Data centres carry loose fibre patch cords in yellow open-topped raceways hung above the cabinets. Where a 240 mm trunk run becomes a 120 mm branch, installers need a reducer fitting that brings the cords together without pinching or kinking them. It joins our existing raceway through a coupler at each end and rests on support bars. A crew must be able to remove it upwards by hand, with every cord still plugged in.

We extrude and mould plastics (presses to 400 t), thermoform, weld and glue sheet, fold and coat metal, and assemble. Toolmakers, compounders and fastener suppliers are close by.

| Item | Target or limit |
|---|---|
| Volume | 10,000 a year |
| Works cost | under €4, with tooling share |
| Inside width at floor | 240 and 120 mm, ±1, on one centre line |
| Height above support bar | cord floor 16.5 mm, rim 117 mm |
| Raceway walls | lean outward 1° |
| Coupler | takes 42 mm of straight end; at most 277 and 157 mm over the side fixings; open along the bolt lines |
| Fixing points, each end | two below, 33 mm in from the walls; one each side, 27 mm below the rim |
| Fixing bolts | M8, head 17 mm square by 5.5 mm |
| Bar position along the run | ±10 mm |
| Length | 230 mm at most |
| Mass | 500 g at most, for overhead work |
| Radius of a cord pulled tight | 50.8 mm at least |
| Cords | 25 N when full; design for double, permanently, with 2 mm sag at most |
| Abuse at one tightened fixing | 250 N pull or side knock |
| Environment | dry, indoors, to 60 °C |
| Standards | UL 2024; material UL 94 V-0 |

**Design reasoning**

**1. What loads it: the fitter, more than the cords**

The cords count as 50 N and the fitting weighs about 4 N. Shared by the four fixings below, that is 54 / 4 = 13.5 N each. A fitter's 250 N at one fixing is about 19 times as much, so abuse sizes the fixings. The permanent cord load sizes the floor, through sag.

**2. Narrowing by 120 mm without a kink**

Each wall must step in by 60 mm. Plain straight tapers would leave a corner at the narrow end, just where a tight cord bears. So each wall runs straight, then through an arc, a reverse arc and straight again.

The outside arcs are 58 mm in radius. With a 3 mm wall, the arc that a tight cord lies on is 61 mm at the floor and about 59 mm at the rim, because the wall leans. The opposite, hollow arc is 55 mm.

I turn the walls by 60°, which takes about 102 mm of length. A gentler 30° turn with the same arcs needs about 135 mm. With 47.5 mm ends it just fits the 230 mm limit, but it adds 24 mm of trough, or about 38 g. The 60° turn gives 206 mm overall and leaves about 52 mm straight at each end, enough for the coupler and the fixings.

**3. One piece or several**

A thermoformed trough could make the curve, but not undercut fixings. Eight glued-on fixings per piece would mean 80,000 joints a year. Folded metal needs coating and edge protection, and the double curve doesn't fold. At 10,000 a year one injection moulding repays its tool and leaves no assembly work, which serves the €4 aim.

The material is rigid PVC in a flame-retardant V-0 grade, yellow right through, so scratches don't show and nothing is painted. Flame-retardant polycarbonate blends would also do, but cost more per kilogram. They stay in reserve, as PVC's strength at 60 °C is in doubt.

**4. Wall thickness: between sag and mass**

I choose 3 mm. Long-term floor sag is estimated at 1 mm, still to be tested. Stiffness goes with thickness cubed, so 2.5 mm would sag about 1.7 mm and 2 mm about 3.4 mm, over the limit. At 4 mm the piece would weigh about 510 g, also over.

Mass: shell 82,000 mm² × 3 mm = 246 cm³, plus 38 cm³ of fixings, × 1.4 g/cm³ = about 400 g.

The floor meets the walls in an 11 mm inside radius, so no cord is trapped in a corner. The rims have 0.8 mm rounds and the mouths a 0.8 mm chamfer, as cords cross both.

**5. Holding a bolt that may be 10 mm out of place**

Moulded-in nuts would fix each bolt's position and add 80,000 inserts a year. I use eight T-slots along the run instead: two below and one on each side at each end. The floor slots are about 43 mm long, so a 17 mm head can slide 43 − 17 = 26 mm and stay fully supported. That covers ±10 mm.

Each slot lies between two rails 13.5 mm high. Those below fill the space between the floor's underside and the bar. From the tip inwards:

- **Lips, 2.6 mm thick.** The bolt head pulls on these. The throat between them is 12 mm at the mouth and 11.2 mm at the inner end, so an M8 shank passes.
- **Pocket, 19.4 × 6.4 mm at the mouth, 18.6 × 6.0 mm at the inner end.** The head runs right through, and the webs stop it turning beyond about 9°.
- **Ribs, 1.8 mm thick.** They keep the head near the lips and leave 4.3 mm down to the slot's floor for a screw tip.
- **Relief behind the ribs, 18.8 mm wide.** It is narrower than the pocket, which leaves the rail roots thicker.

The lips' clamping faces are parallel to the run. If they had the slot's 0.5° draft, a bolt that slid 26 mm would lose 0.23 mm of grip. The ribs opposite carry that draft.

**6. Strength of the rails**

- **Pull of 250 N:** each lip takes 125 N. The thinnest section behind it is the web beside the pocket, 2.2 mm. With the load in the middle of the head's seat, 3.5 mm from the web's middle, and only 17 mm of rail helping, bending gives 125 × 3.5 / (17 × 2.2² / 6) = 32 MPa and tension adds 3 MPa, so 35 MPa. The floor beside the slot is estimated at 34 MPa, still to be tested.
- **Side knock of 250 N, bolt tight:** both rails share it. At the thinnest root, 125 × 11.2 / (43 × 2.75² / 6) = 26 MPa, if the whole rail length helps. If only 17 mm does, as for the pull, it is 65 MPa.

PVC yields at 45 to 50 MPa at room temperature, but at about half that at 60 °C. So the pull would overload rails and floor when hot, and the knock may do so even when cold. Before release they need thicker sections or a stronger, heat-resistant grade, still to be worked out.

**7. Getting it out of the mould**

The core forms the cable side, so no parting line or gate marks its floor or walls. The cavity forms the outside. A slide at each end draws along the run and forms the end face, T-slots and side rails. This shapes the piece:

- The walls' 1° lean matches the raceway and is also their draft.
- The straight ends widen by 0.5° towards the middle, so the slides come free.
- Rail backs and inner ends have 1.5° draft; the side rails' backs also have 0.5° along the run.
- Four 7 mm holes go through the floor, one over each floor slot, 32 mm from the end face. Their cable-side edges are broken by 0.4 mm.

The gate is a fan, 13 × 2.2 mm, on the wide end face of the floor. It fits under the 0.8 mm chamfer, and the coupler hides its scar. The longest flow, to the far rim, is about 140 mm across the floor and 130 mm along and up the wall: 270 mm, or 90 wall thicknesses.

One cavity is enough: at about a minute a shot, a year's supply takes some 170 hours.

**Making**

1. Mould the yellow PVC in a corrosion-resistant steel tool, cut 0.5% oversize for shrinkage.
2. Draw the slides, open the halves and push the piece off the core.
3. Cut the gate flush by hand at the press.
4. Gauge both ends, inspect and pack. Nothing is machined.

**Bought separately and fitted on site**

Couplers with thumb screws, M8 T-bolts with hand nuts, support bars and an optional cover all come from the raceway range. The side brackets have still to join it.

1. Hang the supports and cut the straight channels square.
2. Slide the T-bolts into the floor slots from the end faces.
3. Push each end fully into its coupler and tighten the thumb screws.
4. Set the section on its bars, level it and tighten the hand nuts.
5. Lay in the cords and fit any cover.

To remove it, take off any cover, lift out the cords, undo the hand fixings, slide the couplers back along the channels and lift.

**Check against the brief**

| Target | Verdict |
|---|---|
| Volume | Press time met: one cavity, about 170 hours a year. Filling and clamping force to be checked |
| Cost under €4 | Not costed: material, press time, tool share and side brackets are to be priced before release. Served by one piece, PVC, no inserts and no machining |
| Inside widths | Met at the mouths, chamfers apart: 240 and 120 mm at floor level; symmetrical. Growth of up to 0.9 mm along the straights leaves 0.1 mm for moulding, so the mouths must start narrower, by an amount to be worked out |
| Floor and rim heights, wall lean | Met: 16.5 mm, 117 mm, 1° |
| Coupler fit | Met: about 52 mm straight; 276 and 156 mm over the side rails |
| Fixing points and bolts | Met: floor slots 174 and 54 mm apart, side slots 27 mm below the rim; the head passes from end to end |
| Bar position ±10 mm | Met: ±13 mm |
| Length, mass | Met: 206 mm, about 400 g |
| Tight-cord radius | Met: 59 mm at the worst height |
| 50 N of cords, 2 mm sag | To be tested; estimated at 1 mm |
| 250 N at a tightened fixing | Below: missed at 60 °C by the estimates for a pull (35 MPa) and a knock (26 to 65 MPa); section or grade must change, then be tested. At the sides: the rails miss alike, and an outward pull also overloads the floor's edge, unless the coupler shares it |
| 60 °C | Strength missed, as above. Sag to be tested hot, as PVC creeps faster there |
| UL 2024, UL 94 V-0 | To be tested; the grade's V-0 rating must hold at the ribs' 1.8 mm |
| Removal by hand, cords plugged in | Met without the side brackets: open top, hand fixings, no latch. With them, still to be worked out, as the couplers must slide back past them |

**Weak spots**

- An outward pull of 250 N on a side fixing acts 73.5 mm above the floor. Even if the floor's whole length helped, its edge would see 250 × 73.5 / (206 × 3² / 6) = 59 MPa, past yield. The coupler has to hold the wall, and nothing yet shows that it can. This one I can't accept: before release, an open-topped steel bracket on the support bar must be added to hold each side fixing that is used. With the bolt 90 mm above the bar, the bracket's foot must bear 250 × 90 = 22,500 N·mm, or 22.5 N·m. Still to be worked out are how it grips the bar, whose section I don't have; how it reaches the bolt past the coupler, yet lets the coupler slide back; and how stiff it must be to spare the floor's edge. The model doesn't include these brackets yet.
- A side knock on a loose bolt loads one rail only. That doubles the root stress at the mouth to between 52 and 130 MPa, so the rail would yield. This stays open: the roots must be thicker, though that would worsen the slight sink marks expected on the floor behind the rails.
- A slack cord in the floor round of the hollow arc can follow about 44 mm. Fibre tolerates 30 mm.
- The shot is estimated to need 395 t, almost all of a 400 t press, and full injection pressure. Before the tool is ordered, a filling simulation must show that the press can fill it and hold it shut.

design.py (build123d, millimetres) builds the pieces and their assembly, and ends with product, the parts list, where each made piece names the folder of its shop programs. Its other words: bodies: what moves as one, the first standing still; order: each copy with the way it comes from, and how far; stands: false if it is held, hung or bolted down; mounted: what a wall, door or bench holds; part_of: the larger machine; carries: the load of its use; yearly: how many are made in a year; spec: the ratings, loads, sizes and flows of such a product; tools: tool points with their payload.

FILE: design.py
"""Fibre raceway reducer, 240 to 120: one moulding of rigid PVC. The run lies along Y, wide end at -Y."""
from math import cos, radians, sin, tan

from build123d import *


# Trough: each end has the U-section of the raceway, and slides into a coupler
WIDE, NARROW = 240, 120  # inside, at the floor
LENGTH, HEIGHT = 206, 117
WALL = 3
BEND_R, BEND_ANGLE = 58, 60  # the S-curve, outside; the raceway keeps cords to a radius of 50.8 or more
CORNER_R = 14  # floor to wall, outside
RIM_R = 0.8
LEAD_IN = 0.8  # chamfer where cords cross the mouths, and where the lugs enter a coupler
LEAN = 1  # the walls lean outward like the raceway's, which is also their draft
TAPER = 0.5  # straight ends, slots and the side lugs' backs have draft for the slides

# Lugs: pairs of rails that form a T-slot; they span 276 and 156, within the straight channels' 277 and 157
LUG_H, LUG_L = 13.5, 45  # the floor lugs are about as long as the side lugs
LUG_ROOT_W = 24.4
LUG_DRAFT = 1.5  # on the rails' backs and inner ends
HEAD_W, HEAD_T, HEAD_PLAY = 17, 5.5, 0.5  # the square head of the raceway's M8 T-bolt, and its square nut
THROAT_W, RELIEF_W = 12, 18.8  # at the mouth; the relief is narrower than the pocket, for stronger roots
RIB_T, LIP_T = 1.8, 2.6
SLOT_PAD = 0.2  # the slot's floor stands proud of the shell to carry its draft
RAIL_R = 0.8
SIDE_LUG_DROP = 27  # from the rim to the slot's middle
FLOOR_LUG_IN = 33  # from the wall to the slot's middle
HOLE_D, HOLE_IN = 7, 32  # one over each floor lug, so far from the end face
HOLE_CHAMFER = 0.4  # on the cable side

SLOT_DRAFT = LUG_L * tan(radians(TAPER))  # what a drafted face closes in, from the mouth to the inner end
POCKET_W = HEAD_W + 2 * (RAIL_R + SLOT_DRAFT)  # the head lies flat on the lips and runs right through
POCKET_H = HEAD_T + HEAD_PLAY + SLOT_DRAFT
FLOOR_Z = LUG_H + WALL
SIDE_LUG_Z = HEIGHT - SIDE_LUG_DROP
SIDE_LUG_OUT = WALL + (SIDE_LUG_Z - FLOOR_Z) * tan(radians(LEAN))  # its root, beyond the inside width
ENDS = {-1: WIDE, 1: NARROW}  # the way that each end faces along Y, and its width
HOLES = [(side * (width / 2 - FLOOR_LUG_IN), end * (LENGTH / 2 - HOLE_IN), FLOOR_Z)
         for end, width in ENDS.items() for side in (-1, 1)]


def along_run(edges):
    """Those edges that don't lie in an end face."""
    return edges.filter_by(lambda e: abs(e.center().Y) < LENGTH / 2 - 1)


def trough():
    """The outside of the trough, as a solid."""
    wide_x, narrow_x, end_y = WIDE / 2 + WALL, NARROW / 2 + WALL, LENGTH / 2
    knee_y = (wide_x - narrow_x) / 2 / tan(radians(BEND_ANGLE))
    swell = (end_y - knee_y) * tan(radians(TAPER))
    with BuildPart() as solid:
        with BuildSketch(Plane.XY.offset(LUG_H)) as plan:
            with BuildLine():
                Polyline((0, -end_y), (wide_x, -end_y), (wide_x + swell, -knee_y),
                         (narrow_x + swell, knee_y), (narrow_x, end_y), (0, end_y))
                mirror(about=Plane.YZ)
            make_face()
            fillet(plan.vertices().filter_by(lambda v: abs(v.Y) < end_y - 1), BEND_R)
        extrude(amount=HEIGHT - LUG_H, dir=(0, 0, 1))
        draft(solid.faces().filter_by(lambda f: abs(f.normal_at().X) > 0.1), Plane.XY.offset(FLOOR_Z), -LEAN)
        fillet(along_run(solid.edges().group_by(Axis.Z)[0]), CORNER_R)
    return solid.part


def floor_seats(end):
    """Where the floor lugs meet an end face: x points away from the shell, z into the run."""
    return [Plane((side * (ENDS[end] / 2 - FLOOR_LUG_IN), end * LENGTH / 2, LUG_H), (0, 0, -1), (0, -end, 0))
            for side in (-1, 1)]


def side_seats(end):
    """The same for the side lugs, which stand square to the leaning walls."""
    lean = radians(LEAN)
    x = ENDS[end] / 2 + SIDE_LUG_OUT
    return [Plane((side * x, end * LENGTH / 2, SIDE_LUG_Z), (side * cos(lean), 0, -sin(lean)), (0, -end, 0))
            for side in (-1, 1)]


def lug_stop(end):
    """The plane in which the lugs of one end stop; its z points to the end face."""
    lean = radians(LUG_DRAFT)
    return Plane((0, end * (LENGTH / 2 - LUG_L), SIDE_LUG_Z), (1, 0, 0), (0, end * cos(lean), sin(lean)))


def lug_block(taper):
    """A lug before its slot is cut, with its root sunk into the shell. Its clamping face is parallel to the run."""
    with BuildPart() as block:
        with BuildSketch():
            with Locations((LUG_H, 0)):
                Trapezoid(LUG_ROOT_W, LUG_H + WALL / 2, 90 - LUG_DRAFT, rotation=-90, align=(Align.CENTER, Align.MAX))
        extrude(amount=LUG_L + 1)
        if taper:
            draft(block.faces().filter_by(lambda f: abs(f.normal_at().Y) > 0.9), Plane.XY, -taper)
        chamfer(block.edges().group_by(Axis.Z)[0].sort_by(Axis.X)[-1], LEAD_IN)
        fillet(block.faces().sort_by(Axis.X)[-1].edges().sort_by(SortBy.LENGTH)[-2:], RAIL_R)
    return block.part


def lug_blocks(end):
    """The four lugs of one end; the side lugs, which a slide forms, have draft along their backs."""
    floor_lug, side_lug = lug_block(0), lug_block(TAPER)
    with BuildPart() as blocks:
        with Locations(*floor_seats(end)):
            add(floor_lug)
        with Locations(*side_seats(end)):
            add(side_lug)
        split(bisect_by=lug_stop(end))
    return blocks.part


def t_slot():
    """The room between two rails. The lips are of one thickness, so a bolt that slips stays tight;
    the ribs opposite them carry the pocket's draft."""
    lip = LUG_H - LIP_T
    rib = lip - POCKET_H
    with BuildPart() as slot:
        with BuildSketch():
            for start, stop, width in ((SLOT_PAD, LUG_H + WALL, THROAT_W),  # for the bolt's shank
                                       (rib, lip, POCKET_W),  # for its head
                                       (SLOT_PAD, rib - RIB_T, RELIEF_W)):  # behind the ribs
                with Locations(((start + stop) / 2, 0)):
                    Rectangle(stop - start, width)
        extrude(amount=LUG_L + 1)
        sides = slot.faces().filter_by(Plane.XY, reverse=True)
        draft(sides - sides.filter_by_position(Axis.X, lip - 0.1, lip + 0.1), Plane.XY, TAPER)
        fillet(slot.edges().filter_by(Plane.XY, reverse=True), RAIL_R)
    return slot.part


def make_reducer():
    with BuildPart() as reducer:
        add(trough())
        top = reducer.faces().sort_by(Axis.Z)[-1]
        offset(amount=-WALL, openings=[top, *reducer.faces().filter_by(Plane.XZ)])
        floor_edges = reducer.edges().filter_by_position(Axis.Z, FLOOR_Z - 0.1, FLOOR_Z + 0.1)
        chamfer(floor_edges - along_run(floor_edges), LEAD_IN)  # runs on up both walls
        fillet(along_run(reducer.edges().group_by(Axis.Z)[-1]), RIM_R)
        for end in ENDS:
            add(lug_blocks(end))
            roots = reducer.edges(Select.NEW).filter_by(lambda e: e.length > LUG_ROOT_W + WALL)
            fillet(along_run(roots), RAIL_R)
            with Locations(*floor_seats(end), *side_seats(end)):
                add(t_slot(), mode=Mode.SUBTRACT)
        with Locations(*HOLES):
            CounterSinkHole(HOLE_D / 2, HOLE_D / 2 + HOLE_CHAMFER, FLOOR_Z, 90)
    return reducer.part


if __name__ == "__main__":
    reducer = make_reducer()
    assembly = Compound(children=[
        Location((0, 0, 0)) * reducer,  # Reducer-1
    ])

product = {
    "name": "Fibre raceway reducer, 240 to 120",
    "yearly": 10000,
    "pieces": {"Reducer": {"folder": "reducer", "material": "PVC", "finish": "#fcc010 plastic"}},
    "bodies": {"frame": ["Reducer-1"]},
    "order": [{"put": ["Reducer-1"]}],
    # It is held overhead by a coupler at each end, and by T-bolts that draw its floor lugs onto a support bar
    "stands": False,
    "mounted": ["Reducer-1"],
    "carries": [{"on": ["Reducer-1"], "newtons": 50}],  # about twice a full fill of copper cords; fibre weighs less
    "part_of": "overhead fibre raceway",
    "spec": {
        "size": [276, LENGTH, HEIGHT],  # over the side lugs
        "grams": 400,
        "mates": [],
        # It has no latch: the cords are lifted out, the plastic thumb screws and nuts of its couplers and T-bolts
        # (sold separately) are undone by hand, the couplers slid back, and it is lifted off the support bar
        "swap": {"pull": [0, 0, 1], "grip": "Reducer-1", "tools": False},
    },
}
